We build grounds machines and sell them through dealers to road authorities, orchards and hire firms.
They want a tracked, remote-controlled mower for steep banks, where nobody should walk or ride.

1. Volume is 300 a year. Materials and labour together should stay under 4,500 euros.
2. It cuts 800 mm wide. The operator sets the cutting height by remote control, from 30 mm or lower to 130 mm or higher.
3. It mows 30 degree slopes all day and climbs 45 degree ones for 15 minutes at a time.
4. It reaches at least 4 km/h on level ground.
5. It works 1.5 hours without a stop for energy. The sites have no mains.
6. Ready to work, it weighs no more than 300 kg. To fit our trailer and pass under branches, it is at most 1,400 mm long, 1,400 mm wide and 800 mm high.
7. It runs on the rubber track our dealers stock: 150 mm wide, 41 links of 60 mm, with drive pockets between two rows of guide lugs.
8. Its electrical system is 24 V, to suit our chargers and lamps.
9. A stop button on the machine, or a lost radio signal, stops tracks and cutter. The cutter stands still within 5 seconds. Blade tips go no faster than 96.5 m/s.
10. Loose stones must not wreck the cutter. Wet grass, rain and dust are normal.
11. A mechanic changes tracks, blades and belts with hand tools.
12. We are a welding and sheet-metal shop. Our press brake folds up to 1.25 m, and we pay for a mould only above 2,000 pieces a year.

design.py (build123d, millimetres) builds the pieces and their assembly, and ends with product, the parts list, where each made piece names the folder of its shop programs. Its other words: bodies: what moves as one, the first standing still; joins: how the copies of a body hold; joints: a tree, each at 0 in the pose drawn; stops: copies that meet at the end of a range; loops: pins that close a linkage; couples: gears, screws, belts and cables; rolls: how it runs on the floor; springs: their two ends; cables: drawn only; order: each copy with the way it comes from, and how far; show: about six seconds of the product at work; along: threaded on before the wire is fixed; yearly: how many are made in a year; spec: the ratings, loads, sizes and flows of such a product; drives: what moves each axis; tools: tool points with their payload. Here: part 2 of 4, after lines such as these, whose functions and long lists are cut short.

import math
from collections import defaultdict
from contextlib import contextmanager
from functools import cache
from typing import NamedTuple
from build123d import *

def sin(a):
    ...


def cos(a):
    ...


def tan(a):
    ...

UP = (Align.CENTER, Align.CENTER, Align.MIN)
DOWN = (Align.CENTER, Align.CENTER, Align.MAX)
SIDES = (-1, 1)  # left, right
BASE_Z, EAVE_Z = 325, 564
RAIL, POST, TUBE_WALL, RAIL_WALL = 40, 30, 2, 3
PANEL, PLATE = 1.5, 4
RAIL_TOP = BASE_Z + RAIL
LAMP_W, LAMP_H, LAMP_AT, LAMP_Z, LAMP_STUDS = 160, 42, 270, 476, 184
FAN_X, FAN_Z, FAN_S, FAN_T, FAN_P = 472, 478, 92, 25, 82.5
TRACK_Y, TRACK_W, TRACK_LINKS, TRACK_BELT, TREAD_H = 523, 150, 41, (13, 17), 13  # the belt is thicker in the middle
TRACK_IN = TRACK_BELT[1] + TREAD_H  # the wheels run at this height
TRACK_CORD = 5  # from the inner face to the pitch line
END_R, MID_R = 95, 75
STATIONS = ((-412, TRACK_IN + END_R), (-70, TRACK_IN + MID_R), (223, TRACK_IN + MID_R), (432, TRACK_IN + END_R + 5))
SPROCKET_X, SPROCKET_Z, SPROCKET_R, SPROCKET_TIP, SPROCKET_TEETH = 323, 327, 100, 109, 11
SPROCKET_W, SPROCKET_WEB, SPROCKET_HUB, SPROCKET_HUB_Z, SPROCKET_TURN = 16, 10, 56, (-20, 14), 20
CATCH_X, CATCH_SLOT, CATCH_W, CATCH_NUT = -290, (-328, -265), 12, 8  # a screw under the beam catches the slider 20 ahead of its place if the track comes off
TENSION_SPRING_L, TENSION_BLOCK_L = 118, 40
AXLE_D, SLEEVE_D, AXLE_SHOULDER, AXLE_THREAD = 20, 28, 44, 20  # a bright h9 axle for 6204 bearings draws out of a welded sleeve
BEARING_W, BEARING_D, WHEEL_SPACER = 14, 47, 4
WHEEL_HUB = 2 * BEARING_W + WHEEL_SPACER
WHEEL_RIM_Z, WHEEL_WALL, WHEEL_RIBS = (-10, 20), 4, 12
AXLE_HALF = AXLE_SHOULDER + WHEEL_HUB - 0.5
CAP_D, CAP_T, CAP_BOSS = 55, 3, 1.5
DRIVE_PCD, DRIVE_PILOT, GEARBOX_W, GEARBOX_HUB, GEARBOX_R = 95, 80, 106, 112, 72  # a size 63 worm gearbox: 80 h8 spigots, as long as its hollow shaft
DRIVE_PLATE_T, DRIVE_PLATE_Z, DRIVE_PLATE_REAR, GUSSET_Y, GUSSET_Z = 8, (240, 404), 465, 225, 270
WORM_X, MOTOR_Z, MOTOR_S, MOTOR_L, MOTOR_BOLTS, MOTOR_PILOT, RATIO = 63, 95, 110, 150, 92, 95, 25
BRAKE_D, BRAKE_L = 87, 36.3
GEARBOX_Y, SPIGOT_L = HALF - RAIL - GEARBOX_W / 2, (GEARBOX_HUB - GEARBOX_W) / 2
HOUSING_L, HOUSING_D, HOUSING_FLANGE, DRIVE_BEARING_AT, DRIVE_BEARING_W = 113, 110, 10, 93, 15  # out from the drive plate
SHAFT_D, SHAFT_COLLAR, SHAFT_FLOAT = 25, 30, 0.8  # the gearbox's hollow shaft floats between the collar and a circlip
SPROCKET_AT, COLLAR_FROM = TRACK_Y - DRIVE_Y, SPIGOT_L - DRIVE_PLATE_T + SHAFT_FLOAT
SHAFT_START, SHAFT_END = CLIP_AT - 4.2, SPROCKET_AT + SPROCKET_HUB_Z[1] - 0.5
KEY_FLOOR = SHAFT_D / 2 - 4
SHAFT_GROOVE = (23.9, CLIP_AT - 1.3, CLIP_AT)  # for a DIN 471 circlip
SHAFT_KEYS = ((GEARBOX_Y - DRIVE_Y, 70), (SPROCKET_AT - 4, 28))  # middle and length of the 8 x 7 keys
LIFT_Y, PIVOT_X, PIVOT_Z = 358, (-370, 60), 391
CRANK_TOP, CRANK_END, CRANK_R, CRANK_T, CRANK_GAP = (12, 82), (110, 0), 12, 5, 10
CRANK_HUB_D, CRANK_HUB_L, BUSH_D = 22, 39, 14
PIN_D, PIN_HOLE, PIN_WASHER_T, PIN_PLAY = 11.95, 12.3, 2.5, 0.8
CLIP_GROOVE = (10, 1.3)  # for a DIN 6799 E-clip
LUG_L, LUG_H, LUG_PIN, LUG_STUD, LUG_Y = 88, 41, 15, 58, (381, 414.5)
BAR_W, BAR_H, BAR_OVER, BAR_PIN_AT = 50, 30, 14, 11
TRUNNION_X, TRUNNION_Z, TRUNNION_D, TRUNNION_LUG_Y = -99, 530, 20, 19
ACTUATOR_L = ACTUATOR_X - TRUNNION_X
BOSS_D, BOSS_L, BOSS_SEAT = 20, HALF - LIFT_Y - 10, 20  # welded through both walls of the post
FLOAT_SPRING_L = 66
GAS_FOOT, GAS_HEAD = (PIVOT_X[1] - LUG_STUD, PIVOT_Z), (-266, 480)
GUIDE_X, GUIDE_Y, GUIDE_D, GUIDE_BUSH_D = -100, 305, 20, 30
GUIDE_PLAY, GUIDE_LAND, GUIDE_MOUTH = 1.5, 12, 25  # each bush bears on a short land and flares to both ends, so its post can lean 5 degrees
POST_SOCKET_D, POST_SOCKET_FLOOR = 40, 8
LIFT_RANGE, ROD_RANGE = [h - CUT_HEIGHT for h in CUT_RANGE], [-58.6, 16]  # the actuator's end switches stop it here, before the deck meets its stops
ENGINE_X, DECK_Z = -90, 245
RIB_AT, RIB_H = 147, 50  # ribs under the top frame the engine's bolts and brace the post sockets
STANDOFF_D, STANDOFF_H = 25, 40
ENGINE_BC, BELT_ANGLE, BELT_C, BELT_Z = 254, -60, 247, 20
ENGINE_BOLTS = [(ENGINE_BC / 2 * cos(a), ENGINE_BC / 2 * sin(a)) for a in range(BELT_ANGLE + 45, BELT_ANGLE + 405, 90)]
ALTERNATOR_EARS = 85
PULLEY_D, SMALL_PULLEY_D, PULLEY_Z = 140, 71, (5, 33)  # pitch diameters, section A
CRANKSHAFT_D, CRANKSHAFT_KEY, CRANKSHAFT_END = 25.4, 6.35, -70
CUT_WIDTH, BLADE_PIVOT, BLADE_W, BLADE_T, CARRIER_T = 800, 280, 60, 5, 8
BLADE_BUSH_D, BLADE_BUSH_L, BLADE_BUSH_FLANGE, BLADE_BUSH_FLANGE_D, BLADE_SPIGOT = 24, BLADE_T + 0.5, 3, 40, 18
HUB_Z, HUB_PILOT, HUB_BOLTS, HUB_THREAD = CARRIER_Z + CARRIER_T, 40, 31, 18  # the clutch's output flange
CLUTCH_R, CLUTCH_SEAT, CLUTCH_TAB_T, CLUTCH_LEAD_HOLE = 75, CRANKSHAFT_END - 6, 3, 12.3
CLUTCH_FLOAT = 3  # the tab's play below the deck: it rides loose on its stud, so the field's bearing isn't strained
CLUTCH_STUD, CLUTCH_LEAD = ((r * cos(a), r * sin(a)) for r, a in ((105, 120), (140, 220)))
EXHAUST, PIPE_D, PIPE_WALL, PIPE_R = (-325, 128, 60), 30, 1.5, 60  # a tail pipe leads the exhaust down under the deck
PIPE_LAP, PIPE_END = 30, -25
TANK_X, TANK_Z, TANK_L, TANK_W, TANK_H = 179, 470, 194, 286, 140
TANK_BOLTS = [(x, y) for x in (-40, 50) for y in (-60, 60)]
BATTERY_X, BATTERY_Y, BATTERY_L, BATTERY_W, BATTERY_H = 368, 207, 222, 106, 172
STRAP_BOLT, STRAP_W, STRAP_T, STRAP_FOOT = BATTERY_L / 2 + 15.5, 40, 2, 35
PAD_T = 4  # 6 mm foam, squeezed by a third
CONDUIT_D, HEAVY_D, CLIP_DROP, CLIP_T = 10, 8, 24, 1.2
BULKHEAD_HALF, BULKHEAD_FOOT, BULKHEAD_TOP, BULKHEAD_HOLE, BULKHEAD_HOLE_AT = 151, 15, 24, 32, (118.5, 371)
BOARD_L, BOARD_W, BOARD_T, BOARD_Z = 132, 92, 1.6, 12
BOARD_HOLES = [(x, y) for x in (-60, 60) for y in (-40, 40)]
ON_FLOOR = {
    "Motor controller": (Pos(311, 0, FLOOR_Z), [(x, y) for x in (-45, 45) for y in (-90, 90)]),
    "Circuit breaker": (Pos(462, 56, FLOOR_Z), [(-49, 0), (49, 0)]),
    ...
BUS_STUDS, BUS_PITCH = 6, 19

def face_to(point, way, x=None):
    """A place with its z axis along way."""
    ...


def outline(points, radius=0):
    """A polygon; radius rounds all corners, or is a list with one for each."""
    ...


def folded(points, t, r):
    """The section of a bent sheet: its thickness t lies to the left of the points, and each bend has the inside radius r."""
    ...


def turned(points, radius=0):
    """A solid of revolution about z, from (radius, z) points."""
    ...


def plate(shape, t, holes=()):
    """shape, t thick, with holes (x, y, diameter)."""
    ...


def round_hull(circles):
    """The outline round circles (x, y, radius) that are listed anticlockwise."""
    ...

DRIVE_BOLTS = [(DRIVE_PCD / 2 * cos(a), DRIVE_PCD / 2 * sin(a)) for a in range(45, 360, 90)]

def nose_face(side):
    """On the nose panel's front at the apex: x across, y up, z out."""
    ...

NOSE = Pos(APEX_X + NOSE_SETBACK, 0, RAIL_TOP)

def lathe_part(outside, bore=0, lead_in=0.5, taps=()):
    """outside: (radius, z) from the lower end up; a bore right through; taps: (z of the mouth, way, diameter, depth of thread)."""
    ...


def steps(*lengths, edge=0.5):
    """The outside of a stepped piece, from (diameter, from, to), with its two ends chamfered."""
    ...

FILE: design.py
PITCH = {3: 0.5, 4: 0.7, 5: 0.8, 6: 1, 8: 1.25, 10: 1.5, 12: 1.75, 16: 2}
GUIDE_BUSH_Z = (BASE_Z - RAIL - 5, BASE_Z + 6)
GUIDE_COLLAR = GUIDE_BUSH_Z[0] - DECK_Z - LIFT_RANGE[1] - 1  # meets the bush just past the highest cut
GUIDE_L = GUIDE_BUSH_Z[1] - DECK_Z - LIFT_RANGE[0] + 1  # its washer meets the bush just past the lowest
AXLE = dict(outside=steps((AXLE_D, -AXLE_HALF, AXLE_HALF), edge=0.8), taps=[(s * AXLE_HALF, -s, 10, AXLE_THREAD) for s in SIDES])
AXLE_SLEEVE = dict(outside=steps((SLEEVE_D, -AXLE_SHOULDER, AXLE_SHOULDER)), bore=AXLE_D)
HUB_CAP = dict(outside=steps((27, 0, CAP_BOSS), (CAP_D, CAP_BOSS, CAP_BOSS + CAP_T)), bore=10.5)
BEARING_SPACER = dict(outside=steps((27, 0, WHEEL_SPACER), edge=0.3), bore=20.5, lead_in=0.3)
CRANK_HUB = dict(outside=steps((CRANK_HUB_D, -CRANK_HUB_L / 2, CRANK_HUB_L / 2)), bore=BUSH_D)
STANDOFF = dict(outside=steps((STANDOFF_D, 0, STANDOFF_H)), bore=11)
ACTUATOR_BOSS = dict(outside=steps((BOSS_D, 0, BOSS_L)), taps=[(BOSS_SEAT, 1, 8, 15)])
SOCKET_LOW = -PLATE - RIB_H
POST_FOOT, POST_BORE = SOCKET_LOW + POST_SOCKET_FLOOR, GUIDE_D + 0.1
POST_SOCKET = dict(outside=steps((POST_SOCKET_D, SOCKET_LOW, GUIDE_COLLAR)), bore=13)
POST_SEAT = [(POST_BORE / 2 + 0.5, GUIDE_COLLAR), (POST_BORE / 2, GUIDE_COLLAR - 0.5), (POST_BORE / 2, POST_FOOT)]
GUIDE_POST = dict(outside=steps((GUIDE_D, POST_FOOT, GUIDE_L), edge=1), taps=[(POST_FOOT, 1, 12, 20), (GUIDE_L, -1, 8, 18)])  # 2.9 kN of track pull bends it with 580 MPa
BUSH_GROOVE = (28.6, -RAIL - 2.3, -RAIL - 0.7)  # for a DIN 471 circlip, clear of a coated tube at its largest
GUIDE_BUSH = steps((GUIDE_BUSH_D - 0.1, -RAIL - 5, BUSH_GROOVE[1]), BUSH_GROOVE, (GUIDE_BUSH_D - 0.1, BUSH_GROOVE[2], 0), (36, 0, 6))
GUIDE_BORE = [(GUIDE_MOUTH / 2, 6), *(((GUIDE_D + GUIDE_PLAY) / 2, (k * GUIDE_LAND - RAIL) / 2) for k in (1, -1)), (GUIDE_MOUTH / 2, -RAIL - 5)]
TRUNNION = dict(outside=steps((TRUNNION_D - 0.05, -TRUNNION_LUG_Y - 8, TRUNNION_LUG_Y + PLATE / 2 + 0.5), (24, TRUNNION_LUG_Y + PLATE / 2 + 0.5, TRUNNION_LUG_Y + PLATE / 2 + 5), edge=1))
# Pressed into the carrier, so its spigot takes the blade's 7.4 kN; tapped M12 for a bolt from above
BLADE_BUSH = dict(outside=steps((BLADE_BUSH_FLANGE_D, -BLADE_BUSH_FLANGE, 0), (BLADE_BUSH_D, 0, BLADE_BUSH_L), (BLADE_SPIGOT + 0.04, BLADE_BUSH_L, BLADE_BUSH_L + CARRIER_T - 0.5)), bore=12)
SPROCKET_SPACER = dict(outside=steps((32, 0, SPROCKET_AT + SPROCKET_HUB_Z[0] - DRIVE_BEARING_AT - DRIVE_BEARING_W)), bore=25.2)
SHAFT_FIT = SHAFT_D - 0.02
DRIVE_SHAFT = dict(outside=steps((SHAFT_FIT, SHAFT_START, SHAFT_GROOVE[1]), SHAFT_GROOVE, (SHAFT_FIT, SHAFT_GROOVE[2], COLLAR_FROM), (SHAFT_COLLAR, COLLAR_FROM, DRIVE_BEARING_AT),
                                 (SHAFT_D, DRIVE_BEARING_AT, SHAFT_END), edge=0.8), taps=[(SHAFT_END, -1, 8, 18)])
TRUNNION_HOLE = 10.3
HANGER_GRIP, PIVOT_GRIP = CRANK_GAP + 2 * CRANK_T, LUG_Y[1] + PLATE / 2 - LIFT_Y + CRANK_HUB_L / 2 + 1.5


def headed_pin(grip, *behind):
    """z = 0 under its head. A groove for an E-clip lies past the grip and a washer, and one behind each further depth."""
    d, wide = CLIP_GROOVE
    grooves = [(d, -deep - PIN_PLAY - wide, -deep - PIN_PLAY) for deep in (grip + PIN_WASHER_T, *behind)]
    ends = [grooves[0][1] - 3.4, *(z for groove in grooves for z in groove[1:]), 0]
    lengths = [(d if k % 2 else PIN_D, a, b) for k, (a, b) in enumerate(zip(ends, ends[1:]))]
    return dict(outside=steps(*lengths, (20, 0, 4), edge=1), grooves=grooves)


HANGER_PIN, BAR_PIN, PIVOT_PIN = headed_pin(HANGER_GRIP), headed_pin(BAR_W), headed_pin(PIVOT_GRIP, PLATE)


def make_hanger_pin():
    return lathe_part(HANGER_PIN["outside"])


def make_bar_pin():
    return lathe_part(BAR_PIN["outside"])


def make_pivot_pin():
    return lathe_part(PIVOT_PIN["outside"])


def make_axle():
    return lathe_part(**AXLE)


def make_axle_sleeve():
    return lathe_part(**AXLE_SLEEVE)


def make_hub_cap():
    return lathe_part(**HUB_CAP)


def make_bearing_spacer():
    return lathe_part(**BEARING_SPACER)


def make_crank_hub():
    return lathe_part(**CRANK_HUB)


def make_standoff():
    return lathe_part(**STANDOFF)


def make_actuator_boss():
    with BuildPart() as boss:
        add(lathe_part(**ACTUATOR_BOSS))
        add(turned([(0, 0), (5.5, 0), (5, 0.5), (5, BOSS_SEAT), (0, BOSS_SEAT)]), mode=Mode.SUBTRACT)  # the screw's shoulder bears in here
    return boss.part


def make_post_socket():
    with BuildPart() as socket:
        add(lathe_part(**POST_SOCKET))
        add(turned([(0, GUIDE_COLLAR), *POST_SEAT, (0, POST_FOOT)]), mode=Mode.SUBTRACT)
    return socket.part


def make_guide_post():
    return lathe_part(**GUIDE_POST)


def make_guide_bush():
    with BuildPart() as bush:
        with BuildSketch(Plane.XZ):
            add(outline([*GUIDE_BUSH, *GUIDE_BORE]))
        revolve(axis=Axis.Z)
    return bush.part


def make_blade_bush():
    return lathe_part(**BLADE_BUSH)


def make_sprocket_spacer():
    return lathe_part(**SPROCKET_SPACER)


def make_trunnion():
    with BuildPart() as trunnion:
        add(lathe_part(**TRUNNION))
        Cylinder(TRUNNION_HOLE / 2, 2 * TRUNNION_D, rotation=(0, 90, 0), mode=Mode.SUBTRACT)
    return trunnion.part


def make_drive_shaft():  # z = 0 at the drive plate's outer face
    with BuildPart() as shaft:
        add(lathe_part(**DRIVE_SHAFT))
        with BuildSketch(Plane((KEY_FLOOR, 0, 0), x_dir=(0, 0, 1), z_dir=(1, 0, 0))):  # DIN 6885 keyways
            for middle, length in SHAFT_KEYS:
                with Locations((middle, 0)):
                    SlotOverall(length, 8)
        extrude(amount=5, mode=Mode.SUBTRACT)
    return shaft.part


HOUSING_OUT = steps((DRIVE_PILOT - 0.05, SPIGOT_L + 0.5 - DRIVE_PLATE_T, 0), (HOUSING_D, 0, HOUSING_FLANGE), (64, HOUSING_FLANGE, HOUSING_L), edge=1)
HOUSING_BORE, HOUSING_SEAT, HOUSING_GROOVE = 45, 52, (55, DRIVE_BEARING_AT + DRIVE_BEARING_W, 2.15)  # for a 6205 and its DIN 472 circlip


def make_bearing_housing():
    d, z, w = HOUSING_GROOVE
    inside = [(HOUSING_SEAT / 2 + 1, HOUSING_L), (HOUSING_SEAT / 2, HOUSING_L - 1), (HOUSING_SEAT / 2, z + w), (d / 2, z + w), (d / 2, z), (HOUSING_SEAT / 2, z),
              (HOUSING_SEAT / 2, DRIVE_BEARING_AT), (HOUSING_BORE / 2, DRIVE_BEARING_AT), (HOUSING_BORE / 2, HOUSING_OUT[0][1])]
    with BuildPart() as housing:
        add(turned(HOUSING_OUT + inside))
        with Locations(*[(x, y, HOUSING_FLANGE) for x, y in DRIVE_BOLTS]):
            Hole(4.5, HOUSING_FLANGE)
    return housing.part


def keyway(bore, width, to):
    with BuildSketch() as shape:
        Circle(bore / 2)
        Rectangle(to, width, align=(Align.MIN, Align.CENTER))
    return shape.sketch


CRANK_BORE, CRANK_KEYWAY = CRANKSHAFT_D + 0.03, 15.6
GROOVE_TOP, GROOVE_DEEP, GROOVE_ANGLE = 3.3, 12, 40  # section A


def v_groove(d, z):
    top = d / 2 + GROOVE_TOP
    return [(top, z - 6.5), (top - GROOVE_DEEP, z - 6.5 + GROOVE_DEEP * tan(GROOVE_ANGLE / 2)), (top - GROOVE_DEEP, z + 6.5 - GROOVE_DEEP * tan(GROOVE_ANGLE / 2)), (top, z + 6.5)]


PULLEY_R = PULLEY_D / 2 + GROOVE_TOP
PULLEY_OUT = [(20.5, PULLEY_Z[0]), (21, PULLEY_Z[0] + 0.5), (21, BELT_Z - 10), (PULLEY_R - 0.5, BELT_Z - 10), (PULLEY_R, BELT_Z - 9.5), *v_groove(PULLEY_D, BELT_Z),
              (PULLEY_R, BELT_Z + 9.5), (PULLEY_R - 0.5, BELT_Z + 10), (21, BELT_Z + 10), (21, PULLEY_Z[1] - 0.5), (20.5, PULLEY_Z[1])]


def make_tail_pipe():  # about the engine
    x, y, z = EXHAUST
    with BuildPart() as pipe:
        with BuildLine(Plane.XZ.offset(-y)):
            FilletPolyline((x + PIPE_LAP, z), (x - PIPE_R, z), (x - PIPE_R, PIPE_END - STANDOFF_H), radius=PIPE_R)
        with BuildSketch(Plane((x + PIPE_LAP, y, z), z_dir=(1, 0, 0))):
            Circle(PIPE_D / 2)
            Circle(PIPE_D / 2 - PIPE_WALL, mode=Mode.SUBTRACT)
        sweep()
    return pipe.part


# ================================================================ moulded wheels and cast sprocket
WHEEL_SEAT, WHEEL_STEP, WHEEL_FILLET = BEARING_D - 0.1, 21, 1.2  # the bearings are pressed in, and PBT doesn't swell in wet grass; the step between them holds the wheel
END_WHEEL = dict(r=END_R, ring=72, boss=57, boss_z=26)
MID_WHEEL = dict(r=MID_R, ring=60, boss=41, boss_z=29)


def wheel_faces(r, ring, boss, boss_z):
    """The outer face of a wheel's shell, its middle and its inner face, from the rim to the hub; z = 0 at the inner bearing."""
    (low, high), w, hub = WHEEL_RIM_Z, WHEEL_WALL, BEARING_D / 2 + WHEEL_WALL
    outer = [(r, low), (r - 0.3, high - 2), (r - 2.3, high), (ring, high), (ring - 2, high - 4), (boss + 1, high - 4), (boss, boss_z - 2), (boss - 2, boss_z), (hub - 0.2, boss_z), (hub - 0.4, WHEEL_HUB)]
    inner = [(r - w + 0.4, low), (r - w - 0.1, high - w), (ring + 2.5, high - w), (ring + 0.5, high - 4 - w), (boss - w + 1, high - 4 - w), (boss - w, boss_z - w), (hub - 0.2, boss_z - w), (hub - 0.6, 0)]
    middle = [((p[0] + q[0]) / 2, (p[1] + q[1]) / 2) for p, q in zip([*outer[:2], *outer[3:7], outer[8]], inner)]
    return outer, middle, inner


def wheel_seat(stock=0):
    """One bearing's seat, from its mouth in; as moulded it has stock and draft."""
    r = WHEEL_SEAT / 2
    return [(r - stock, 0), (r - stock - 0.2, BEARING_W - stock), (WHEEL_STEP, BEARING_W - stock)] if stock else [(r + 0.6, 0), (r, 1), (r, BEARING_W), (WHEEL_STEP, BEARING_W)]


def wheel(sizes, stock=0):
    outer, middle, inner = wheel_faces(**sizes)
    with BuildPart() as piece:
        bore = [*((r, WHEEL_HUB - z) for r, z in wheel_seat(stock)), *wheel_seat(stock)[::-1]]
        add(turned([*outer, *bore, *inner[::-1]], [WHEEL_FILLET * (p in outer[1:-1] + inner[1:-1]) for p in (*outer, *bore, *inner[::-1])]))
        with BuildPart(mode=Mode.PRIVATE) as rib:  # on the inner side
            with BuildSketch(Plane.YZ.offset(BEARING_D / 2 + 2)):
                add(outline([(-1, 0), (1, 0), (1.35, WHEEL_HUB), (-1.35, WHEEL_HUB)]))
            extrude(amount=sizes["r"])
            add(turned([(0, middle[0][1]), *middle, (0, middle[-1][1])]), mode=Mode.INTERSECT)
        with PolarLocations(0, WHEEL_RIBS):
            add(rib.part)
    return piece.part


def make_end_wheel():
    return wheel(END_WHEEL)


def make_middle_wheel():
    return wheel(MID_WHEEL)


CAST_DRAFT, SPROCKET_BORE, SPROCKET_KEYWAY, SPROCKET_RIM = 2, 25, 15.8, 86


def sprocket_casting(stock=0):
    """Parted at z = 0, with stock on the hub's ends."""
    half, lean, hub = SPROCKET_W / 2, SPROCKET_W / 2 * tan(CAST_DRAFT), SPROCKET_HUB / 2
    low, high = SPROCKET_HUB_Z[0] - stock, SPROCKET_HUB_Z[1] + stock
    with BuildSketch() as window:
        Circle(SPROCKET_RIM - 4)
        Circle(hub + 6, mode=Mode.SUBTRACT)
        add(outline([(15 / sin(60), 0), (15 / sin(60) + 200 * cos(60), -200 * sin(60)), (15 / sin(60) + 200 * cos(60), 200 * sin(60))]), mode=Mode.INTERSECT)
        fillet(window.vertices(), 11)
    with BuildPart() as tooth:
        with BuildSketch():
            add(outline([(SPROCKET_R - 4, -16), (SPROCKET_TIP, -8), (SPROCKET_TIP, 8), (SPROCKET_R - 4, 16)], [0, 5, 5, 0]))
        extrude(amount=half - 1, both=True, taper=CAST_DRAFT)
    with BuildPart() as rib:
        with BuildSketch():
            add(outline([(-SPROCKET_RIM - 3, -5), (-hub + 3, -5), (-hub + 3, 5), (-SPROCKET_RIM - 3, 5)]))
        extrude(amount=half - 0.5, both=True, taper=10)
    with BuildPart() as sprocket:
        face = [(SPROCKET_R - lean, half), (SPROCKET_RIM + 3, half), (SPROCKET_RIM, SPROCKET_WEB / 2), (hub + 3, SPROCKET_WEB / 2), (hub, half)]
        add(turned([(0, high), (hub - high * tan(CAST_DRAFT), high), *face[::-1], (SPROCKET_R, 0), *((r, -z) for r, z in face), (hub + low * tan(CAST_DRAFT), low), (0, low)]))
        with PolarLocations(0, SPROCKET_TEETH):
            add(tooth.part)
        with PolarLocations(0, 3):
            add(rib.part)
            for way in SIDES:
                add(Solid.extrude_taper(window.face(), (0, 0, way * half), -CAST_DRAFT), mode=Mode.SUBTRACT)
    return sprocket.part


def make_sprocket():
    with BuildPart() as sprocket:
        add(sprocket_casting())
        with BuildSketch():
            add(keyway(SPROCKET_BORE, 8, SPROCKET_KEYWAY))
        extrude(amount=SPROCKET_HUB, both=True, mode=Mode.SUBTRACT)
        for z, way in zip(SPROCKET_HUB_Z, (1, -1)):  # lead-ins
            add(turned([(0, z), (SPROCKET_BORE / 2 + 0.5, z), (SPROCKET_BORE / 2 - 0.5, z + way), (0, z + way)]), mode=Mode.SUBTRACT)
    return sprocket.part


def make_control_board():
    with BuildPart() as board:
        with BuildSketch():
            Rectangle(BOARD_L, BOARD_W)
            with Locations(*BOARD_HOLES):
                Circle(2.15, mode=Mode.SUBTRACT)
        extrude(amount=BOARD_T)
    return board.part


# ================================================================ standard parts
HEX = {4: 7, 5: 8, 6: 10, 8: 13, 10: 16, 11.11: 15.9, 12: 18, 16: 24}


def hexagon(af, z0, z1, bore=0):
    with BuildPart() as piece:
        with BuildSketch(Plane.XY.offset(z0)):
            RegularPolygon(af / 2, 6, major_radius=False)
            if bore:
                Circle(bore / 2, mode=Mode.SUBTRACT)
        extrude(amount=z1 - z0)
    return piece.part


def ring(bore, d, z0, z1):
    return turned([(bore / 2, z0), (d / 2, z0), (d / 2, z1), (bore / 2, z1)])


def block(x0, x1, y0, y1, z0, z1, r=0):
    """A box between these faces, with its upright edges rounded."""
    return Solid.extrude(Pos(0, 0, z0) * outline([(x0, y0), (x1, y0), (x1, y1), (x0, y1)], r), (0, 0, z1 - z0))


def rod(start, end, d):
    way = Vector(end) - Vector(start)
    return Solid.make_cylinder(d / 2, way.length, Plane(origin=start, z_dir=way))


def hex_bolt(d, length):
    with BuildPart() as bolt:
        add(hexagon(HEX[d], 0, {6: 4, 8: 5.3, 10: 6.4, 11.11: 7.1, 12: 7.5}[d]))
        Cylinder(d / 2, length, align=DOWN)
    return bolt.part


def round_head(d, length, head, high, dome=0.0, socket=0):
    with BuildPart() as screw:
        edge = dome or 0.1 * d
        add(turned([(0, -length), (d / 2 - 0.5, -length), (d / 2, 0.5 - length), (d / 2, 0), (head / 2, 0), (head / 2, high - 0.7 * edge), (head / 2 - edge, high), (0, high)]))
        if socket:
            add(hexagon(socket, 0.45 * high, high), mode=Mode.SUBTRACT)
    return screw.part


def socket_screw(d, length):
    return round_head(d, length, {6: 10, 8: 13, 10: 16}[d], d, socket={6: 5, 8: 6, 10: 8}[d])


def lock_nut(d):
    low, high = {4: (3.2, 5), 5: (4.7, 6.2), 6: (5.2, 7), 8: (6.8, 9.2), 10: (8.4, 11.4), 12: (10.8, 14.4)}[d]
    with BuildPart() as nut:
        add(hexagon(HEX[d], 0, low, d))
        add(ring(d, 0.93 * HEX[d], low, high))
    return nut.part


def make_flanged_bush():
    return turned([(6, 1), (6, -11), (6.8, -11), (7.03, -10.4), (7.03, 0), (10, 0), (10, 1)])


def make_shoulder_screw():
    with BuildPart() as screw:
        add(turned([(0, -13), (3.3, -13), (4, -12.3), (4, -2.8), (3.1, -2.8), (3.1, 0), (4.98, 0), (4.98, 40), (8, 40), (8, 46.4), (7.4, 47), (0, 47)]))
        add(hexagon(5, 42.8, 47), mode=Mode.SUBTRACT)
    return screw.part


def weld_stud(d, length):
    return turned([(0, 0), (d / 2 + 0.75, 0), (d / 2 + 0.75, 1), (d / 2, 1), (d / 2, length), (0, length)])


def make_bulkhead_grommet():  # z = 0 on the sheet's front
    bore, r, rim = BULKHEAD_HOLE / 2 - 3, BULKHEAD_HOLE / 2, BULKHEAD_HOLE / 2 + 1.5
    return turned([(bore, -PANEL - 2), (rim, -PANEL - 2), (rim, -PANEL), (r, -PANEL), (r, 0), (rim, 0), (rim, 2), (bore, 2)])


def make_cable_gland():
    with BuildPart() as gland:
        add([hexagon(15, 0, 4, 5.2), turned([(2.6, -9), (6, -9), (6, 6), (7, 6), (7, 15), (4.5, 19), (2.6, 19)])])
    return gland.part


def make_weld_nut():
    with BuildPart() as nut:
        add([hexagon(17, 0, CATCH_NUT, 10), ring(10, 12.4, -1.1, 0)])
    return nut.part


def make_board_standoff():
    with BuildPart() as standoff:
        add([hexagon(7, 0, BOARD_Z), rod((0, 0, -6), (0, 0, 0), 4)])
        add(rod((0, 0, BOARD_Z - 9), (0, 0, BOARD_Z), 4), mode=Mode.SUBTRACT)
    return standoff.part


def circlip(bore, d, t, gap):
    with BuildPart() as clip:
        add(ring(bore, d, 0, t))
        add(block(0, d, -gap / 2, gap / 2, 0, t), mode=Mode.SUBTRACT)
    return clip.part


def parallel_key(width, high, length):
    with BuildPart() as key:
        with BuildSketch():
            SlotOverall(length, width)
        extrude(amount=high)
        chamfer(key.faces().sort_by(Axis.Z)[0].edges() + key.faces().sort_by(Axis.Z)[-1].edges(), 0.3)
    return key.part


def key_seat(x, z):
    """Where a key lies in a shaft about z."""
    return face_to((x, 0, z), (1, 0, 0), (0, 0, 1))


def coil(d, wide, thick, length, turns):
    """A compression spring along z, with closed and ground ends."""
    r, pitch = (d - wide) / 2, (length - thick - 1) / turns
    path = Wire([Edge.make_helix(pitch, pitch, r, center=(0, 0, thick / 2 + 0.5 + k * pitch)) for k in range(turns)])
    with BuildPart() as spring:
        section = Plane((r, 0, thick / 2 + 0.5), x_dir=(1, 0, 0), z_dir=(0, -1, 0)) * outline([(-wide / 2, -thick / 2), (wide / 2, -thick / 2), (wide / 2, thick / 2), (-wide / 2, thick / 2)], 0.4 * thick)
        add(Solid.sweep(section, path, is_frenet=True))
        for z in (0, length - 0.6 * thick):
            add(ring(d - 2 * wide - 0.4, d + 0.4, z, z + 0.6 * thick))
    return spring.part


def make_tension_spring():
    return coil(39.4, 9.4, 7, TENSION_SPRING_L, 10)


def make_float_spring():
    return coil(20, 2.5, 2.5, FLOAT_SPRING_L, 9)


def clip_loop(d):
    """The middle of a P-clip's loop; its screw stands along z."""
    return 0, -CLIP_DROP, -d / 2 - 0.4


def p_clip(d):
    with BuildPart() as clip:
        with BuildSketch(Plane.YZ):
            add(outline([(7, 0), (7, CLIP_T), (-CLIP_DROP, CLIP_T), (-CLIP_DROP, 0)]))
            with Locations(clip_loop(d)[1:]):
                Circle(d / 2 + 1.5)
                Circle(d / 2, mode=Mode.SUBTRACT)
        extrude(amount=6, both=True)
        Cylinder(2.6, 3, mode=Mode.SUBTRACT)
    return clip.part


SPRING_WASHERS = {8: (8.1, 14.8, 2), 10: (10.2, 18.1, 2.2), 12: (12.2, 21.1, 2.5)}  # DIN 127 B, pressed flat


def spring_washer(d):
    bore, outside, t = SPRING_WASHERS[d]
    return ring(bore, outside, 0, t)


# ================================================================ rubber track, 150 x 60
TRACK_ROUND = [(*STATIONS[0], END_R), (*STATIONS[2], MID_R), (*STATIONS[3], END_R), (SPROCKET_X, SPROCKET_Z, SPROCKET_R)]


def track_line(out):
    return round_hull([(x, z, r + out) for x, z, r in TRACK_ROUND])


def tapered(low, high, z0, z1):
    return Solid.make_loft([Wire.make_polygon([(x, y, z) for x, y in points]) for points, z in ((low, z0), (high, z1))], ruled=True)


def make_track():
    def tee(grow):  # a tread block: a bar across the track with a spur
        g = grow
        return [(10 + g, 15 - g), (1 - g, 15 - g), (-2 - g, 31 - g), (-14 - g, 34 - g), (-14 - g, 44 + g), (-2 - g, 47 + g), (2 - g, 63 + g), (10 + g, 63 + g), (8 + g, 39)]

    def oblong(x, y0, y1):
        return [(-x, y0), (x, y0), (x, y1), (-x, y1)]

    cord = track_line(TRACK_CORD).outer_wire()
    tooth = SPROCKET_TURN + 360 / SPROCKET_TEETH
    start = cord.param_at_point((SPROCKET_X + (SPROCKET_R + TRACK_CORD) * cos(tooth), SPROCKET_Z + (SPROCKET_R + TRACK_CORD) * sin(tooth), 0))

    def link(k):  # on the pitch line: x along it, z outward
        u = (start + k / TRACK_LINKS) % 1
        p, t = cord.position_at(u), cord.tangent_at(u)
        out = Vector(t.Y, 0, -t.X)
        out *= math.copysign(1, out.dot(Vector(p.X - 100, 0, p.Y - 200)))
        return Plane((p.X, 0, p.Y), x_dir=Vector(0, 1, 0).cross(out), z_dir=out).location

    def on_ground(piece):  # a block that rolls onto the ground is pressed flat
        return piece.split(Plane.XY) if piece.bounding_box().min.Z < -0.01 else piece

    tread = tapered(tee(10), tee(0), 0, TRACK_IN - TRACK_CORD)
    treads = {1: tread, -1: Rot(0, 0, 180) * tread}
    lugs = [tapered(oblong(17, *sorted((s * 10, s * 32))), oblong(7, *sorted((s * 15, s * 27))), 0, -TRACK_CORD - 26) for s in SIDES]
    pocket = tapered(oblong(20, -9, 9), oblong(11, -9, 9), -TRACK_CORD - 4, 6)
    with BuildPart() as track:
        with BuildSketch(Plane.XZ):
            add(track_line(TRACK_BELT[1]))
        extrude(amount=TRACK_W / 2, both=True)
        for end in (0, -1):
            side = track.faces().filter_by(Axis.Y).sort_by(Axis.Y)[end]
            chamfer(side.edges(), TRACK_BELT[1] - TRACK_BELT[0], TRACK_W / 3, reference=side)
        with BuildSketch(Plane.XZ):
            add(track_line(0))
        extrude(amount=TRACK_W, both=True, mode=Mode.SUBTRACT)
        add([link(k) * pocket for k in range(TRACK_LINKS)], mode=Mode.SUBTRACT)
        add([on_ground(link(k + 0.5 + s / 4) * treads[s]) for k in range(TRACK_LINKS) for s in SIDES] + [link(k + 0.5) * lug for k in range(TRACK_LINKS) for lug in lugs])
    return track.part


# ================================================================ track drive units, about the sprocket's axis
MOTOR_SCREWS = [(WORM_X + x * MOTOR_BOLTS / 2, y * MOTOR_BOLTS / 2) for x in SIDES for y in SIDES]
WORM_WHEEL_R, WORM_R, WORM_END = 47, 15, -62
MOTOR_SOCKET = (-MOTOR_S / 2 - 24, MOTOR_L - 44)  # on its front, for the phases and the encoder


def make_gearbox_case():
    face, hub = GEARBOX_W / 2, GEARBOX_HUB / 2
    with BuildPart() as case:
        add([rod((0, 6 - face, 0), (0, face - 6, 0), 2 * GEARBOX_R), rod((0, -face, 0), (0, face, 0), HOUSING_D), rod((0, -hub, 0), (0, hub, 0), DRIVE_PILOT - 0.03)])
        add(block(12, 98, -44, 44, -GEARBOX_R + 1, GEARBOX_R - 1, 8))
        add([block(16, 102, -49, 49, z, z + 4, 8) for z in range(-62, 62, 20)])  # cooling ribs
        add(rod((WORM_X, 0, GEARBOX_R - 1), (WORM_X, 0, MOTOR_Z - 12), 78))
        add(block(WORM_X - MOTOR_S / 2, WORM_X + MOTOR_S / 2, -MOTOR_S / 2, MOTOR_S / 2, MOTOR_Z - 14, MOTOR_Z, 6))
        add([rod((0, -hub, 0), (0, hub, 0), 45.1), rod((0, -15, 0), (0, 15, 0), 2 * WORM_WHEEL_R + 4), rod((WORM_X, 0, WORM_END), (WORM_X, 0, MOTOR_Z), 2 * WORM_R + 0.1),
             rod((WORM_X, 0, MOTOR_Z - 4), (WORM_X, 0, MOTOR_Z), MOTOR_PILOT)], mode=Mode.SUBTRACT)
        add([rod((x, s * face, z), (x, s * (face - 17), z), 8) for s in SIDES for x, z in DRIVE_BOLTS], mode=Mode.SUBTRACT)
        add([rod((x, y, MOTOR_Z), (x, y, MOTOR_Z - 14), 8) for x, y in MOTOR_SCREWS], mode=Mode.SUBTRACT)
    return case.part

def make_gearbox_wheel():  # the hollow output shaft with its worm wheel, about z
    with BuildPart() as wheel:
        Cylinder(22.5, GEARBOX_HUB)
        Cylinder(WORM_WHEEL_R, 28)
        with BuildSketch():
            add(keyway(25, 8, SPROCKET_KEYWAY))
        extrude(amount=GEARBOX_W, both=True, mode=Mode.SUBTRACT)
    return wheel.part


def make_gearbox_worm():
    with BuildPart() as worm:
        add(rod((0, 0, WORM_END + 0.1), (0, 0, MOTOR_Z - 4), 2 * WORM_R))
        with BuildSketch(Plane.XY.offset(MOTOR_Z)):
            add(keyway(19, 6, 12.3))
        extrude(amount=-44, mode=Mode.SUBTRACT)
    return worm.part


def make_motor_stator():  # z = 0 at its flange
    h = MOTOR_S / 2
    with BuildPart() as stator:
        add(block(-h, h, -h, h, 0, MOTOR_L, 6))
        with Locations((0, 0, 12)), GridLocations(MOTOR_S, MOTOR_S, 2, 2):
            Box(38, 38, MOTOR_L, align=UP, mode=Mode.SUBTRACT)  # room for the screws
        add(rod((0, 0, -3), (0, 0, 0), MOTOR_PILOT - 0.05))
        add(block(MOTOR_SOCKET[0], -h, -18, 18, MOTOR_SOCKET[1], MOTOR_L, 3))
        add([rod((0, 0, -3), (0, 0, MOTOR_L), 20.1), rod((0, 0, 20), (0, 0, MOTOR_L - 30), 61)], mode=Mode.SUBTRACT)
        with Locations((0, 0, 12)), GridLocations(MOTOR_BOLTS, MOTOR_BOLTS, 2, 2):
            Hole(4.5, 12)
    return stator.part


def make_motor_rotor():
    with BuildPart() as rotor:
        add(turned([(0, -40), (9.49, -40), (9.49, -4), (10, -4), (10, 21), (30, 21), (30, MOTOR_L - 31), (10, MOTOR_L - 31), (10, MOTOR_L + 2), (28, MOTOR_L + 2), (28, MOTOR_L + 7), (0, MOTOR_L + 7)]))
        add(block(6, 12, -3, 3, -37, -9))  # its key
    return rotor.part


def make_motor_brake():
    return turned([(29, MOTOR_L), (BRAKE_D / 2, MOTOR_L), (BRAKE_D / 2, MOTOR_L + BRAKE_L - 2), (BRAKE_D / 2 - 2, MOTOR_L + BRAKE_L), (0, MOTOR_L + BRAKE_L), (0, MOTOR_L + 7.2), (29, MOTOR_L + 7.2)])


# ================================================================ lift actuator, about its rear eye; the rod points to -x
SETTING_NUT = ACTUATOR_L - TRUNNION_D / 2 - 2  # it bears on the trunnion through a washer, and sets the deck's height
ROD_END = SETTING_NUT - 22  # room for that nut, 5 mm of setting, and the stud's thin jam nut


def make_actuator_housing():
    with BuildPart() as housing:
        add([rod((0, -9.8, 0), (0, 9.8, 0), 20), block(-16, 0, -9.8, 9.8, -10, 10)])
        with BuildSketch(Plane.YZ.offset(-15)):  # the gear case
            add(outline([(-22, -24), (22, -24), (22, 64), (-22, 64)], [6, 6, 18, 18]))
        extrude(amount=-28)
        with BuildSketch(Plane.YZ.offset(-43)):  # the extruded tube
            RectangleRounded(36, 38, 5)
            with GridLocations(36, 20, 2, 2):
                Rectangle(4, 3, mode=Mode.SUBTRACT)
        extrude(amount=-112)
        with BuildSketch(Plane.YZ.offset(-155)):
            RectangleRounded(38, 40, 5)
        extrude(amount=-8)
        add(Pos(-43, 0, 42) * Rot(0, -90, 0) * turned([(0, 0), (21, 0), (21, 98), (19, 104), (9, 106), (8, 113), (0, 114)]))  # the motor
        add([rod((0, -10, 0), (0, 10, 0), 10.2), rod((-44, 0, 0), (-170, 0, 0), 20.2)], mode=Mode.SUBTRACT)
    return housing.part


def make_actuator_rod():
    with BuildPart() as piece:
        add(rod((-112, 0, 0), (-ROD_END, 0, 0), 20))
        add(rod((-ROD_END, 0, 0), (22 - ROD_END, 0, 0), 10), mode=Mode.SUBTRACT)
    return piece.part


# ================================================================ gas spring, along x from its lower stud; the studs stand on z = 0
GAS_L, GAS_RISE, GAS_BODY, GAS_END = math.dist(GAS_FOOT, GAS_HEAD), 10, 150, 20


def make_ball_socket():
    with BuildPart() as socket:
        add(Pos(0, 0, GAS_RISE) * turned([(0, -3), (8, -3), (8, 5.5), (6.5, 7), (0, 7)]))
        add(rod((6, 0, GAS_RISE), (GAS_END, 0, GAS_RISE), 10))
        with Locations((0, 0, GAS_RISE)):
            Sphere(5.1, mode=Mode.SUBTRACT)
    return socket.part


def make_ball_stud():
    with BuildPart() as stud:
        add([hexagon(8, 0, 3.5), rod((0, 0, 0), (0, 0, GAS_RISE), 5.4), rod((0, 0, -12), (0, 0, 0), 6)])
        with Locations((0, 0, GAS_RISE)):
            Sphere(5)
    return stud.part


def make_gas_spring_tube():
    with BuildPart() as tube:
        add(Pos(GAS_END, 0, GAS_RISE) * Rot(0, 90, 0) * turned([(0, 0), (6, 0), (9, 3), (9, GAS_BODY - 2), (7, GAS_BODY), (4.1, GAS_BODY), (4.1, 6), (0, 6)]))
    return tube.part


def make_gas_spring_rod():
    return rod((GAS_L - GAS_END - 147, 0, GAS_RISE), (GAS_L - GAS_END, 0, GAS_RISE), 8)


# ================================================================ engine and alternator; z = 0 at their mounting faces
DIPSTICK, STARTER, HOSE_EYE = (92, 152), (-35, 138), (30, -135, 110)
STARTER_STUD, ALTERNATOR_STUD, TANK_TAP = (STARTER[0], STARTER[1] + 44, 70), (0, 30, 140), (-68, -112, -22)
CRANK_SHOULDER, CRANK_TIP, CRANK_KEY_Z, CRANK_KEY_L, CRANK_KEY_X = PULLEY_Z[1] - STANDOFF_H, CRANKSHAFT_END - STANDOFF_H, -43.5, 63, 9.1


def make_crankcase():
    with BuildPart() as case:
        add(turned([(0, -5), (26, -5), (26, 0), (105, 0), (118, 14), (118, 52), (124, 52), (124, 62), (114, 62), (110, 155), (0, 155)]))
        add([rod((x, y, 0), (x, y, 34), 34) for x, y in ENGINE_BOLTS])
        add(block(-255, -90, -42, 42, 42, 136))  # the cylinder
        add([block(x, x + 3, -62, 62, 22, 152) for x in range(-246, -125, 11)])
        add(block(-290, -252, -66, 66, 14, 152, 8))  # its head
        with BuildSketch(Plane.YZ.offset(-290)):  # the valve cover
            with Locations((0, 70)):
                RectangleRounded(108, 108, 14)
        extrude(amount=-26, taper=10)
        add([rod((-290, y, z), (-300, y, z), 11) for y in (-56, 56) for z in (24, 116)])
        add([rod((-270, -60, 70), (-270, -105, 70), 30), block(-290, -215, -160, -100, 48, 96, 10), rod((-245, -130, 14), (-245, -130, 50), 50)])  # the carburettor
        add([rod((*STARTER, 36), (*STARTER, 155), 62), rod((*DIPSTICK, 30), (*DIPSTICK, 212), 22), rod((50, 85, 40), (*DIPSTICK, 40), 18)])
        add(rod((STARTER[0], STARTER[1] + 28, 70), STARTER_STUD, 6))
        add([Pos(*HOSE_EYE) * Rot(0, 90, 0) * ring(10.2, 15, -4, 4), rod((HOSE_EYE[0], -100, HOSE_EYE[2]), (HOSE_EYE[0], HOSE_EYE[1] + 6, HOSE_EYE[2]), 5)])  # it keeps the fuel hose off the belt
        add([rod((0, 0, -5), (0, 0, 151), 35.1), *(rod((x, y, 0), (x, y, 22), 10) for x, y in ENGINE_BOLTS)], mode=Mode.SUBTRACT)
    return case.part


def make_engine_cowl():
    with BuildPart() as cowl:
        with BuildSketch(Plane.XY.offset(155)):
            add(round_hull([(0, 0, 160), (-235, 45, 45), (-235, -45, 45)]))
        extrude(amount=104, taper=4)
        fillet(cowl.edges().group_by(Axis.Z)[-1], 22)
        add(turned([(0, 255), (118, 255), (112, 268), (100, 270), (0, 272)]))  # the fan's screen
        with Locations((0, 0, 272)), PolarLocations(68, 18):
            Box(60, 7, 12, mode=Mode.SUBTRACT)
        with BuildPart(mode=Mode.PRIVATE) as box:  # the air cleaner
            add(block(-235, -45, -218, -112, 96, 238, 22))
            fillet(box.edges().group_by(Axis.Z)[-1], 14)
            add(block(-238, -42, -221, -112, 150, 156, 24))
            add([rod((x, -170, 236), (x, -170, 248), 30) for x in (-185, -95)])
        add(box.part)
    return cowl.part


def make_muffler():
    with BuildPart() as muffler:
        with BuildSketch(Plane.YZ.offset(-290)):
            with Locations((128, 78)):
                RectangleRounded(86, 110, 30)
        extrude(amount=150)
        add([rod((-272, 66, 90), (-272, 100, 90), 30), rod((-290, *EXHAUST[1:]), EXHAUST, PIPE_D - 2 * PIPE_WALL - 0.3)])
        with BuildSketch(*[Plane.YZ.offset(x) for x in range(-300, -130, 32)]):  # its wire guard
            with Locations((130, 78)):
                RectangleRounded(116, 140, 22)
                RectangleRounded(110, 134, 19, mode=Mode.SUBTRACT)
        extrude(amount=3)
        add([block(-300, -137, y - 1.5, y + 1.5, z - 1.5, z + 1.5) for y, z in ((186, 40), (186, 78), (186, 116), (110, 146), (150, 146), (110, 10), (150, 10))])
        add(block(-220, -210, 165, 186, 76.5, 79.5))
    return muffler.part


def make_oil_cap():
    with BuildPart() as cap:
        add([rod((*DIPSTICK, 212), (*DIPSTICK, 224), 34), block(DIPSTICK[0] - 22, DIPSTICK[0] + 22, DIPSTICK[1] - 4, DIPSTICK[1] + 4, 222, 238, 3)])
    return cap.part


def make_crankshaft():
    with BuildPart() as shaft:
        add(turned([(5.555, CRANK_TIP), (CRANKSHAFT_D / 2, CRANK_TIP), (CRANKSHAFT_D / 2, CRANK_SHOULDER), (17.5, CRANK_SHOULDER), (17.5, 150.9), (0, 150.9), (0, CRANK_TIP + 30), (5.555, CRANK_TIP + 30)]))
        with BuildSketch(Plane(key_seat(CRANK_KEY_X, CRANK_KEY_Z))):
            SlotOverall(CRANK_KEY_L, CRANKSHAFT_KEY)
        extrude(amount=CRANKSHAFT_KEY, mode=Mode.SUBTRACT)
    return shaft.part


def make_alternator_body():
    with BuildPart() as body:
        add(turned([(8.55, -6), (22, -6), (22, 0), (50, 0), (58, 10), (58, 52), (60, 52), (60, 76), (58, 76), (58, 112), (48, 128), (0, 128), (0, 110), (8.55, 110)]))
        with Locations((0, 0, 31), (0, 0, 95)), PolarLocations(58, 16, 11.25):
            Box(8, 8, 24, mode=Mode.SUBTRACT)  # vents
        with BuildSketch():
            SlotCenterToCenter(2 * ALTERNATOR_EARS, 44, rotation=90)
            Circle(30, mode=Mode.SUBTRACT)
            with Locations((0, -ALTERNATOR_EARS)):
                Circle(5.25, mode=Mode.SUBTRACT)
            with Locations((0, ALTERNATOR_EARS)):
                SlotOverall(32, 11, mode=Mode.SUBTRACT)  # swung in this slot to tighten the belt
        extrude(amount=12)
        add(rod((*ALTERNATOR_STUD[:2], 126), ALTERNATOR_STUD, 8))  # its B+ stud
    return body.part


def make_alternator_rotor():
    z, r = BELT_Z - STANDOFF_H, SMALL_PULLEY_D / 2 + GROOVE_TOP
    return turned([(0, z - 15), (11, z - 15), (11, z - 10), (r, z - 10), *v_groove(SMALL_PULLEY_D, z), (r, z + 10), (12, z + 10), (12, -6.1), (8.5, -6.1), (8.5, 109.9), (0, 109.9)])


def make_engine_pulley():
    with BuildPart() as pulley:
        add(lathe_part(PULLEY_OUT, CRANK_BORE))
        with BuildSketch():
            add(keyway(CRANK_BORE, CRANKSHAFT_KEY, CRANK_KEYWAY))
        extrude(amount=PULLEY_Z[1], mode=Mode.SUBTRACT)
    return pulley.part


def make_clutch_field():  # about the deck: the coil, and the brake that its springs press the output against
    tab = -PLATE - CLUTCH_FLOAT
    with BuildPart() as field:
        add(turned([(21.05, -12), (CLUTCH_R, -12), (CLUTCH_R, -84), (CLUTCH_R - 6, -84), (CLUTCH_R - 6, -42), (21.05, -42)]))
        with Locations(Rot(0, 0, math.degrees(math.atan2(*CLUTCH_STUD[::-1])))):  # the tab that keeps it from turning
            add([block(56, 68, -15, 15, -12, tab), block(56, math.hypot(*CLUTCH_STUD) + 14, -15, 15, tab - CLUTCH_TAB_T, tab, 3)])
        add(rod((*CLUTCH_STUD, -PLATE), (*CLUTCH_STUD, -12), 11), mode=Mode.SUBTRACT)
    return field.part


def make_clutch_rotor():
    r, pilot = CLUTCH_R - 7, HUB_PILOT / 2
    collar = [(21, -9), (23, -9), (23, -11.8), (21, -11.8)]  # it locates the field's bearing on the sleeve
    with BuildPart() as rotor:
        add(turned([(CRANK_BORE / 2, PULLEY_Z[0]), (21, PULLEY_Z[0]), *collar, (21, -42.2), (r, -42.2), (r, -66), (42, -66), (42, HUB_Z), (pilot, HUB_Z), (pilot, HUB_Z - 4), (pilot - 1, HUB_Z - 5),
                    (16, HUB_Z - 5), (16, CLUTCH_SEAT), (6, CLUTCH_SEAT), (6, CRANKSHAFT_END - 1), (CRANK_BORE / 2, CRANKSHAFT_END - 1)]))
        with BuildSketch(Plane.XY.offset(PULLEY_Z[0])):
            add(keyway(CRANK_BORE, CRANKSHAFT_KEY, CRANK_KEYWAY))
        extrude(amount=CRANKSHAFT_END - PULLEY_Z[0], mode=Mode.SUBTRACT)
        add([rod((k * HUB_BOLTS, 0, HUB_Z), (k * HUB_BOLTS, 0, HUB_Z + HUB_THREAD), 10) for k in SIDES], mode=Mode.SUBTRACT)
    return rotor.part


def make_v_belt():
    line = round_hull([(0, 0, PULLEY_D / 2), (BELT_C, 0, SMALL_PULLEY_D / 2)]).outer_wire()
    low = 6.5 - 8 * tan(GROOVE_ANGLE / 2)
    with BuildPart() as belt:
        with BuildSketch(Plane((-PULLEY_D / 2, 0, 0), x_dir=(-1, 0, 0), z_dir=(0, 1, 0))):
            add(outline([(GROOVE_TOP, -6.5), (GROOVE_TOP, 6.5), (GROOVE_TOP - 8, low), (GROOVE_TOP - 8, -low)]))
        sweep(path=line)
    return belt.part


# ================================================================ tank, lamps, fans and switchgear
FILLER = (-12, 0)


def tank_shell(inset):
    x, y = TANK_L / 2 - inset, TANK_W / 2 - inset
    with BuildPart() as shell:
        for sizes in ((-x, x, -y, y, inset, TANK_H - 14 - inset), (2 - x, x - 2, 2 - y, 55 - inset, 40, TANK_H - inset)):  # raised round the filler
            with BuildPart():
                add(block(*sizes, 24 - inset))
                fillet(edges().group_by(Axis.Z)[0] + edges().group_by(Axis.Z)[-1], 14 - inset)
    return shell.part


def make_fuel_tank():
    x, y = TANK_L / 2, TANK_W / 2
    with BuildPart() as room:
        add(tank_shell(1))
        add([rod((*p, 0), (*p, 16), 16) for p in TANK_BOLTS], mode=Mode.SUBTRACT)
    with BuildPart() as tank:
        add(tank_shell(0))
        add(block(-x - 8, x + 8, -y - 8, y + 8, 72, 75, 32))  # the seam
        add([rod((*FILLER, TANK_H - 1), (*FILLER, TANK_H + 8), 56), rod((*TANK_TAP[:2], 2), TANK_TAP, 12)])
        add([room.part, rod((*FILLER, TANK_H - 2), (*FILLER, TANK_H + 8), 52), rod((*TANK_TAP[:2], 4), TANK_TAP, 6), *(rod((*p, 0), (*p, 13), 6) for p in TANK_BOLTS)], mode=Mode.SUBTRACT)
    return tank.part


def make_fuel_cap():
    with BuildPart() as cap:
        add(turned([(28, 1), (38, 1), (38, 14), (34, 18), (0, 18), (0, 8), (28, 8)]))
        with PolarLocations(46, 8):
            Cylinder(11, 20, align=UP, mode=Mode.SUBTRACT)
    return cap.part


TERMINALS = (95, 35)


def make_battery():
    x, y = BATTERY_L / 2, BATTERY_W / 2
    with BuildPart() as battery:
        add([block(1 - x, x - 1, 1 - y, y - 1, 0, BATTERY_H - 22, 5), block(-x, x, -y, y, BATTERY_H - 22, BATTERY_H, 6)])
        chamfer(battery.edges().group_by(Axis.Z)[-1], 2)
        add([rod((s * TERMINALS[0], TERMINALS[1], BATTERY_H), (s * TERMINALS[0], TERMINALS[1], BATTERY_H + 8), 16) for s in SIDES])
    return battery.part


def make_terminal_boot():
    return turned([(7.9, 0), (12, 0), (12, 14), (6.5, 24), (4, 24), (4, 13), (7.9, 11)])


def make_battery_pad():  # a cross of self-adhesive foam lines the strap, and takes up the battery's tolerance
    with BuildPart() as pad:
        for plane, half in ((Plane.XZ, BATTERY_L / 2), (Plane.YZ, BATTERY_W / 2)):
            with BuildSketch(plane):
                add(folded([(-half, BATTERY_H - 15), (-half, BATTERY_H), (half, BATTERY_H), (half, BATTERY_H - 15)], PAD_T, 0))
            extrude(amount=STRAP_W / 2 - 2, both=True)
    return pad.part


def make_lamp_housing():  # z = 0 on the nose panel's back
    x, y = LAMP_W / 2, LAMP_H / 2
    with BuildPart() as housing:
        add(block(-x, x, -y, y, -36, PANEL + 1.5, 3))
        add([block(-x + 4, x - 4, v - 1, v + 1, -46, -36) for v in range(-16, 17, 8)])  # fins
        add(block(-LAMP_STUDS / 2 - 9, LAMP_STUDS / 2 + 9, -10, 10, -3, 0, 6))
        add(block(7 - x, x - 7, 5 - y, y - 5, -20, PANEL + 1.5, 3), mode=Mode.SUBTRACT)
        with GridLocations(LAMP_STUDS, 0, 2, 1):
            Hole(3.5, 3)
    return housing.part


def make_lamp_reflector():
    x, y = LAMP_W / 2 - 7, LAMP_H / 2 - 5
    with BuildPart() as reflector:
        add(block(-x, x, -y, y, -20, 0, 3))
        with BuildSketch():
            with GridLocations(x, 0, 2, 1):
                Rectangle(x - 4, 2 * y - 4)
        extrude(amount=-14, taper=30, mode=Mode.SUBTRACT)
        with Locations((0, 0, -14)), GridLocations(x, 0, 2, 1), GridLocations(14, 0, 3, 1):
            Box(6, 6, 2, align=UP)  # the LEDs
    return reflector.part


def make_lamp_lens():
    return block(7 - LAMP_W / 2, LAMP_W / 2 - 7, 5 - LAMP_H / 2, LAMP_H / 2 - 5, 0, PANEL + 1, 3)


GUARD_T = 2


def make_fan_frame():
    with BuildPart() as frame:
        with BuildSketch(Plane.XY, Plane.XY.offset(FAN_T - 4)):
            RectangleRounded(FAN_S, FAN_S, 4)
        extrude(amount=4)
        Cylinder(FAN_S / 2 - 0.2, FAN_T, align=UP)
        Cylinder(44.1, FAN_T, align=UP, mode=Mode.SUBTRACT)
        with Locations((0, 0, FAN_T)):
            Cylinder(18.5, 3, align=DOWN)
            with PolarLocations(0, 2, angular_range=180):
                Box(FAN_S - 2, 4, 3, align=DOWN)
        with GridLocations(FAN_P, FAN_P, 2, 2):
            Cylinder(4.5, FAN_T, align=UP)
            Cylinder(2.15, FAN_T, align=UP, mode=Mode.SUBTRACT)
    return frame.part


def make_fan_rotor():
    with BuildPart() as rotor:
        add(rod((0, 0, 1), (0, 0, FAN_T - 3), 37))
        with Locations((0, 0, 11.5)), PolarLocations(29, 7):
            Box(26, 22, 1.4, rotation=(45, 0, 0))
    return rotor.part


def make_fan_guard():
    with BuildPart() as guard:
        with BuildSketch():
            for r in range(44, 0, -8):
                Circle(r)
                Circle(r - 1.6, mode=Mode.SUBTRACT)
            with PolarLocations(30, 4, 45):
                Rectangle(54, 1.6)
            with GridLocations(FAN_P, FAN_P, 2, 2):
                Circle(4.7)
                Circle(2.9, mode=Mode.SUBTRACT)
        extrude(amount=GUARD_T)
    return guard.part


def panel_body(d, high, deep=13):
    """The collar and the M22 barrel of a panel fitting; z = 0 on the panel's front."""
    return turned([(0, -deep), (11, -deep), (11, 0), (d / 2, 0), (d / 2, high - 1.2), (d / 2 - 1.2, high), (0, high)])


def make_stop_body():
    with BuildPart() as body:
        add(panel_body(29.5, 11))
        add(rod((0, 0, 0), (0, 0, 11), 8), mode=Mode.SUBTRACT)  # the head screws in here
    return body.part


def make_stop_head():
    return turned([(0, 3), (4, 3), (4, 11), (9, 11), (9, 20), (20, 20), (20, 30), (17, 36), (10, 39), (0, 39)])


def make_key_switch():  # with its key
    with BuildPart() as switch:
        add(panel_body(32, 8))
        add(rod((0, 0, 8), (0, 0, 12), 19))
        add(plate(outline([(-4, 12), (4, 12), (11, 18), (11, 32), (-11, 32), (-11, 18)], [0, 0, 3, 7, 7, 3]), 4, [(0, 27, 5)]))
    return switch.part


CONTACTS_H = 44


def make_contact_block():  # its collar screws onto the barrel
    with BuildPart() as contacts:
        add([ring(22, 30, 0, 13), block(-15, 15, -15, 15, 13, 19, 2), block(-10, -0.2, -19, 19, 19, CONTACTS_H), block(0.2, 10, -19, 19, 19, CONTACTS_H)])
    return contacts.part


def make_voltmeter():
    return panel_body(29, 12, 38)


def make_charging_socket():
    with BuildPart() as socket:
        with BuildSketch():
            add(round_hull([(-22, 0, 7), (0, -1, 15), (22, 0, 7), (0, 1, 15)]))
        extrude(amount=3)
        add(block(-18, 18, -17, 17, 0, 10, 7))  # its flap
        chamfer(socket.edges().group_by(Axis.Z)[-1], 2)
        add(rod((0, 0, -20), (0, 0, 0), 22))
    return socket.part


def make_aerial():
    return turned([(0, -12), (6, -12), (6, 0), (22, 0), (22, 10), (17, 15), (0, 15)])


def on_foot(name, solids, t=3, r=7):
    """A unit of the electrics bay, on a foot with its screw holes."""
    holes = ON_FLOOR[name][1]
    x, y = (max(p[k] for p in holes) + r for k in (0, 1))
    with BuildPart() as unit:
        add([block(-x, x, -y, y, 0, t, 3), *solids])
        with Locations(*holes):
            Cylinder(2.25, t, align=UP, mode=Mode.SUBTRACT)
    return unit.part


CONTROLLER_POWER = {name: (77, y, 26) for name, y in (("left", -62), ("minus", -22), ("plus", 22), ("right", 62))}
CONTROLLER_SIGNAL = {name: (65, y, 52) for name, y in (("left encoder", -72), ("left brake", -44), ("pulses", 0), ("right brake", 44), ("right encoder", 72))}
BREAKER_STUDS = {name: (x, y, 58) for name, x, y in (("in", 31, 0), ("main", -31, 18), ("alternator", -31, 0), ("control", -31, -18))}
CONTACTOR_COIL, SOLENOID_COIL = ([(0, s * y, z) for s in SIDES] for y, z in ((15, 58), (8, 52)))  # feed and return
CONTACTOR_STUDS, SOLENOID_STUDS = ([(s * x, 0, z) for s in SIDES] for x, z in ((14, 72), (13, 68)))
BUS = [(BUS_PITCH * (k - (BUS_STUDS - 1) / 2), 0, 30) for k in range(BUS_STUDS)]


def studs(tops, d, length):
    return [rod((x, y, z - length), (x, y, z), d) for x, y, z in tops]


def make_motor_controller():
    terminals = [block(60, x + 7, y - 16, y + 16, 10, z) for x, y, z in CONTROLLER_POWER.values()]
    sockets = [block(60, x + 4, y - 8, y + 8, 40, z) for x, y, z in CONTROLLER_SIGNAL.values()]
    return on_foot("Motor controller", [block(-62, 60, -82, 82, 0, 62, 3), *sockets, *terminals, *(block(-56, 54, y - 1, y + 1, 62, 70) for y in range(-70, 71, 14))])


def make_circuit_breaker():
    return on_foot("Circuit breaker", [block(-40, 40, -27, 27, 0, 50), block(-22, 22, -27, 27, 50, 70), block(-2, 8, -25, 25, 70, 80), *studs(BREAKER_STUDS.values(), 6, 8)])


def make_contactor():
    return on_foot("Contactor", [block(-25, 25, -22, 22, 0, 58, 5), *studs(CONTACTOR_STUDS, 8, 14)])


def make_starter_solenoid():
    return on_foot("Starter solenoid", [rod((0, 0, 0), (0, 0, 38), 38), block(-21, 21, -13, 13, 38, 52, 4), *studs(SOLENOID_STUDS, 6, 16)])


def make_bus_bar():
    return on_foot("Earth bar", [block(-57, 57, -9, 9, 0, 18, 2), *studs(BUS, 6, 12)])


def make_plus_bar():  # its last two studs, for the charging sockets, each have a blade fuse
    with BuildPart() as bar:
        add(make_bus_bar())
        add([block(x - BUS_PITCH / 2 - 2, x - BUS_PITCH / 2 + 2, -8, 8, 18, 27) for x, _, _ in BUS[-2:]])
    return bar.part


def make_receiver():
    return on_foot("Receiver", [block(-23, 23, -13, 13, 0, 16, 2)])


# ================================================================ where each copy stands, what holds it, and the order of assembly
PLACES, BODIES, JOINS, JOINTS, LOOPS, COUPLES, DRIVES, SPRINGS, STOPS = defaultdict(list), defaultdict(list, frame=[]), [], [], [], [], [], [], []
ORDER = [[]]
X, Y, Z = Vector(1, 0, 0), Vector(0, 1, 0), Vector(0, 0, 1)
NAME = {-1: "left", 1: "right"}


def copy(piece, place, body="frame"):
    PLACES[piece].append(place)
    BODIES[body].append(f"{piece}-{len(PLACES[piece])}")
    return BODIES[body][-1]


def step(copies, way=None, travel=60, **how):
    ORDER[-1].append({"put": copies, **({"from": tuple(way), "travel": travel} if way else {}), **how})


def moves(*ways):
    return [tuple(way) for way in ways]


def fit(piece, place, way=None, travel=60, body="frame", weld=(), **how):
    """One copy that comes from way, and is welded to the copies named."""
    name = copy(piece, place, body)
    step([name], way, travel, **how)
    JOINS.extend([name, other, "weld"] for other in weld)
    return name


def axis_of(place):
    return Plane(place).z_dir


def fasten(piece, places, travel=40, body="frame"):
    """Screws, nuts or washers, each along its own z axis."""
    names, ways = [copy(piece, place, body) for place in places], defaultdict(list)
    for name, place in zip(names, places):
        ways[tuple(round(v, 4) for v in axis_of(place))].append(name)
    for way, together in ways.items():
        step(together, way, travel)
    return names


def lock(piece, d, places, travel=40, body="frame"):
    """Screws in tapped holes, each on a spring washer. The other screws in tapped holes go in with thread locker."""
    fasten(f"Spring washer M{d}", places, 15, body)
    fasten(piece, [place * Pos(0, 0, SPRING_WASHERS[d][2]) for place in places], travel, body)


@contextmanager
def group(name, way=None, travel=100, **how):
    """What is built aside, and then put in as one."""
    ORDER.append([])
    yield
    inner = ORDER.pop()
    ORDER[-1].append({"group": name, "steps": inner})
    step(["@" + name], way, travel, **how)


def joint(name, on, at, axis, kind="hinge", moves=None, **more):
    JOINTS.append({"name": name, "type": kind, "on": on, "moves": moves or name, "at": tuple(at), "axis": tuple(axis), **more})


def outward(x, y, z, s):
    """On side s, with the z axis pointing out."""
    return face_to((x, s * y, z), s * Y)


def along(point, way, up=Z):
    return Plane(origin=point, x_dir=way, z_dir=up).location


def down_at(place):
    return place * Rot(180, 0, 0)


def lamp_place(s):
    return NOSE * nose_face(s).location * Pos(-s * LAMP_AT, LAMP_Z - RAIL_TOP, -PANEL)
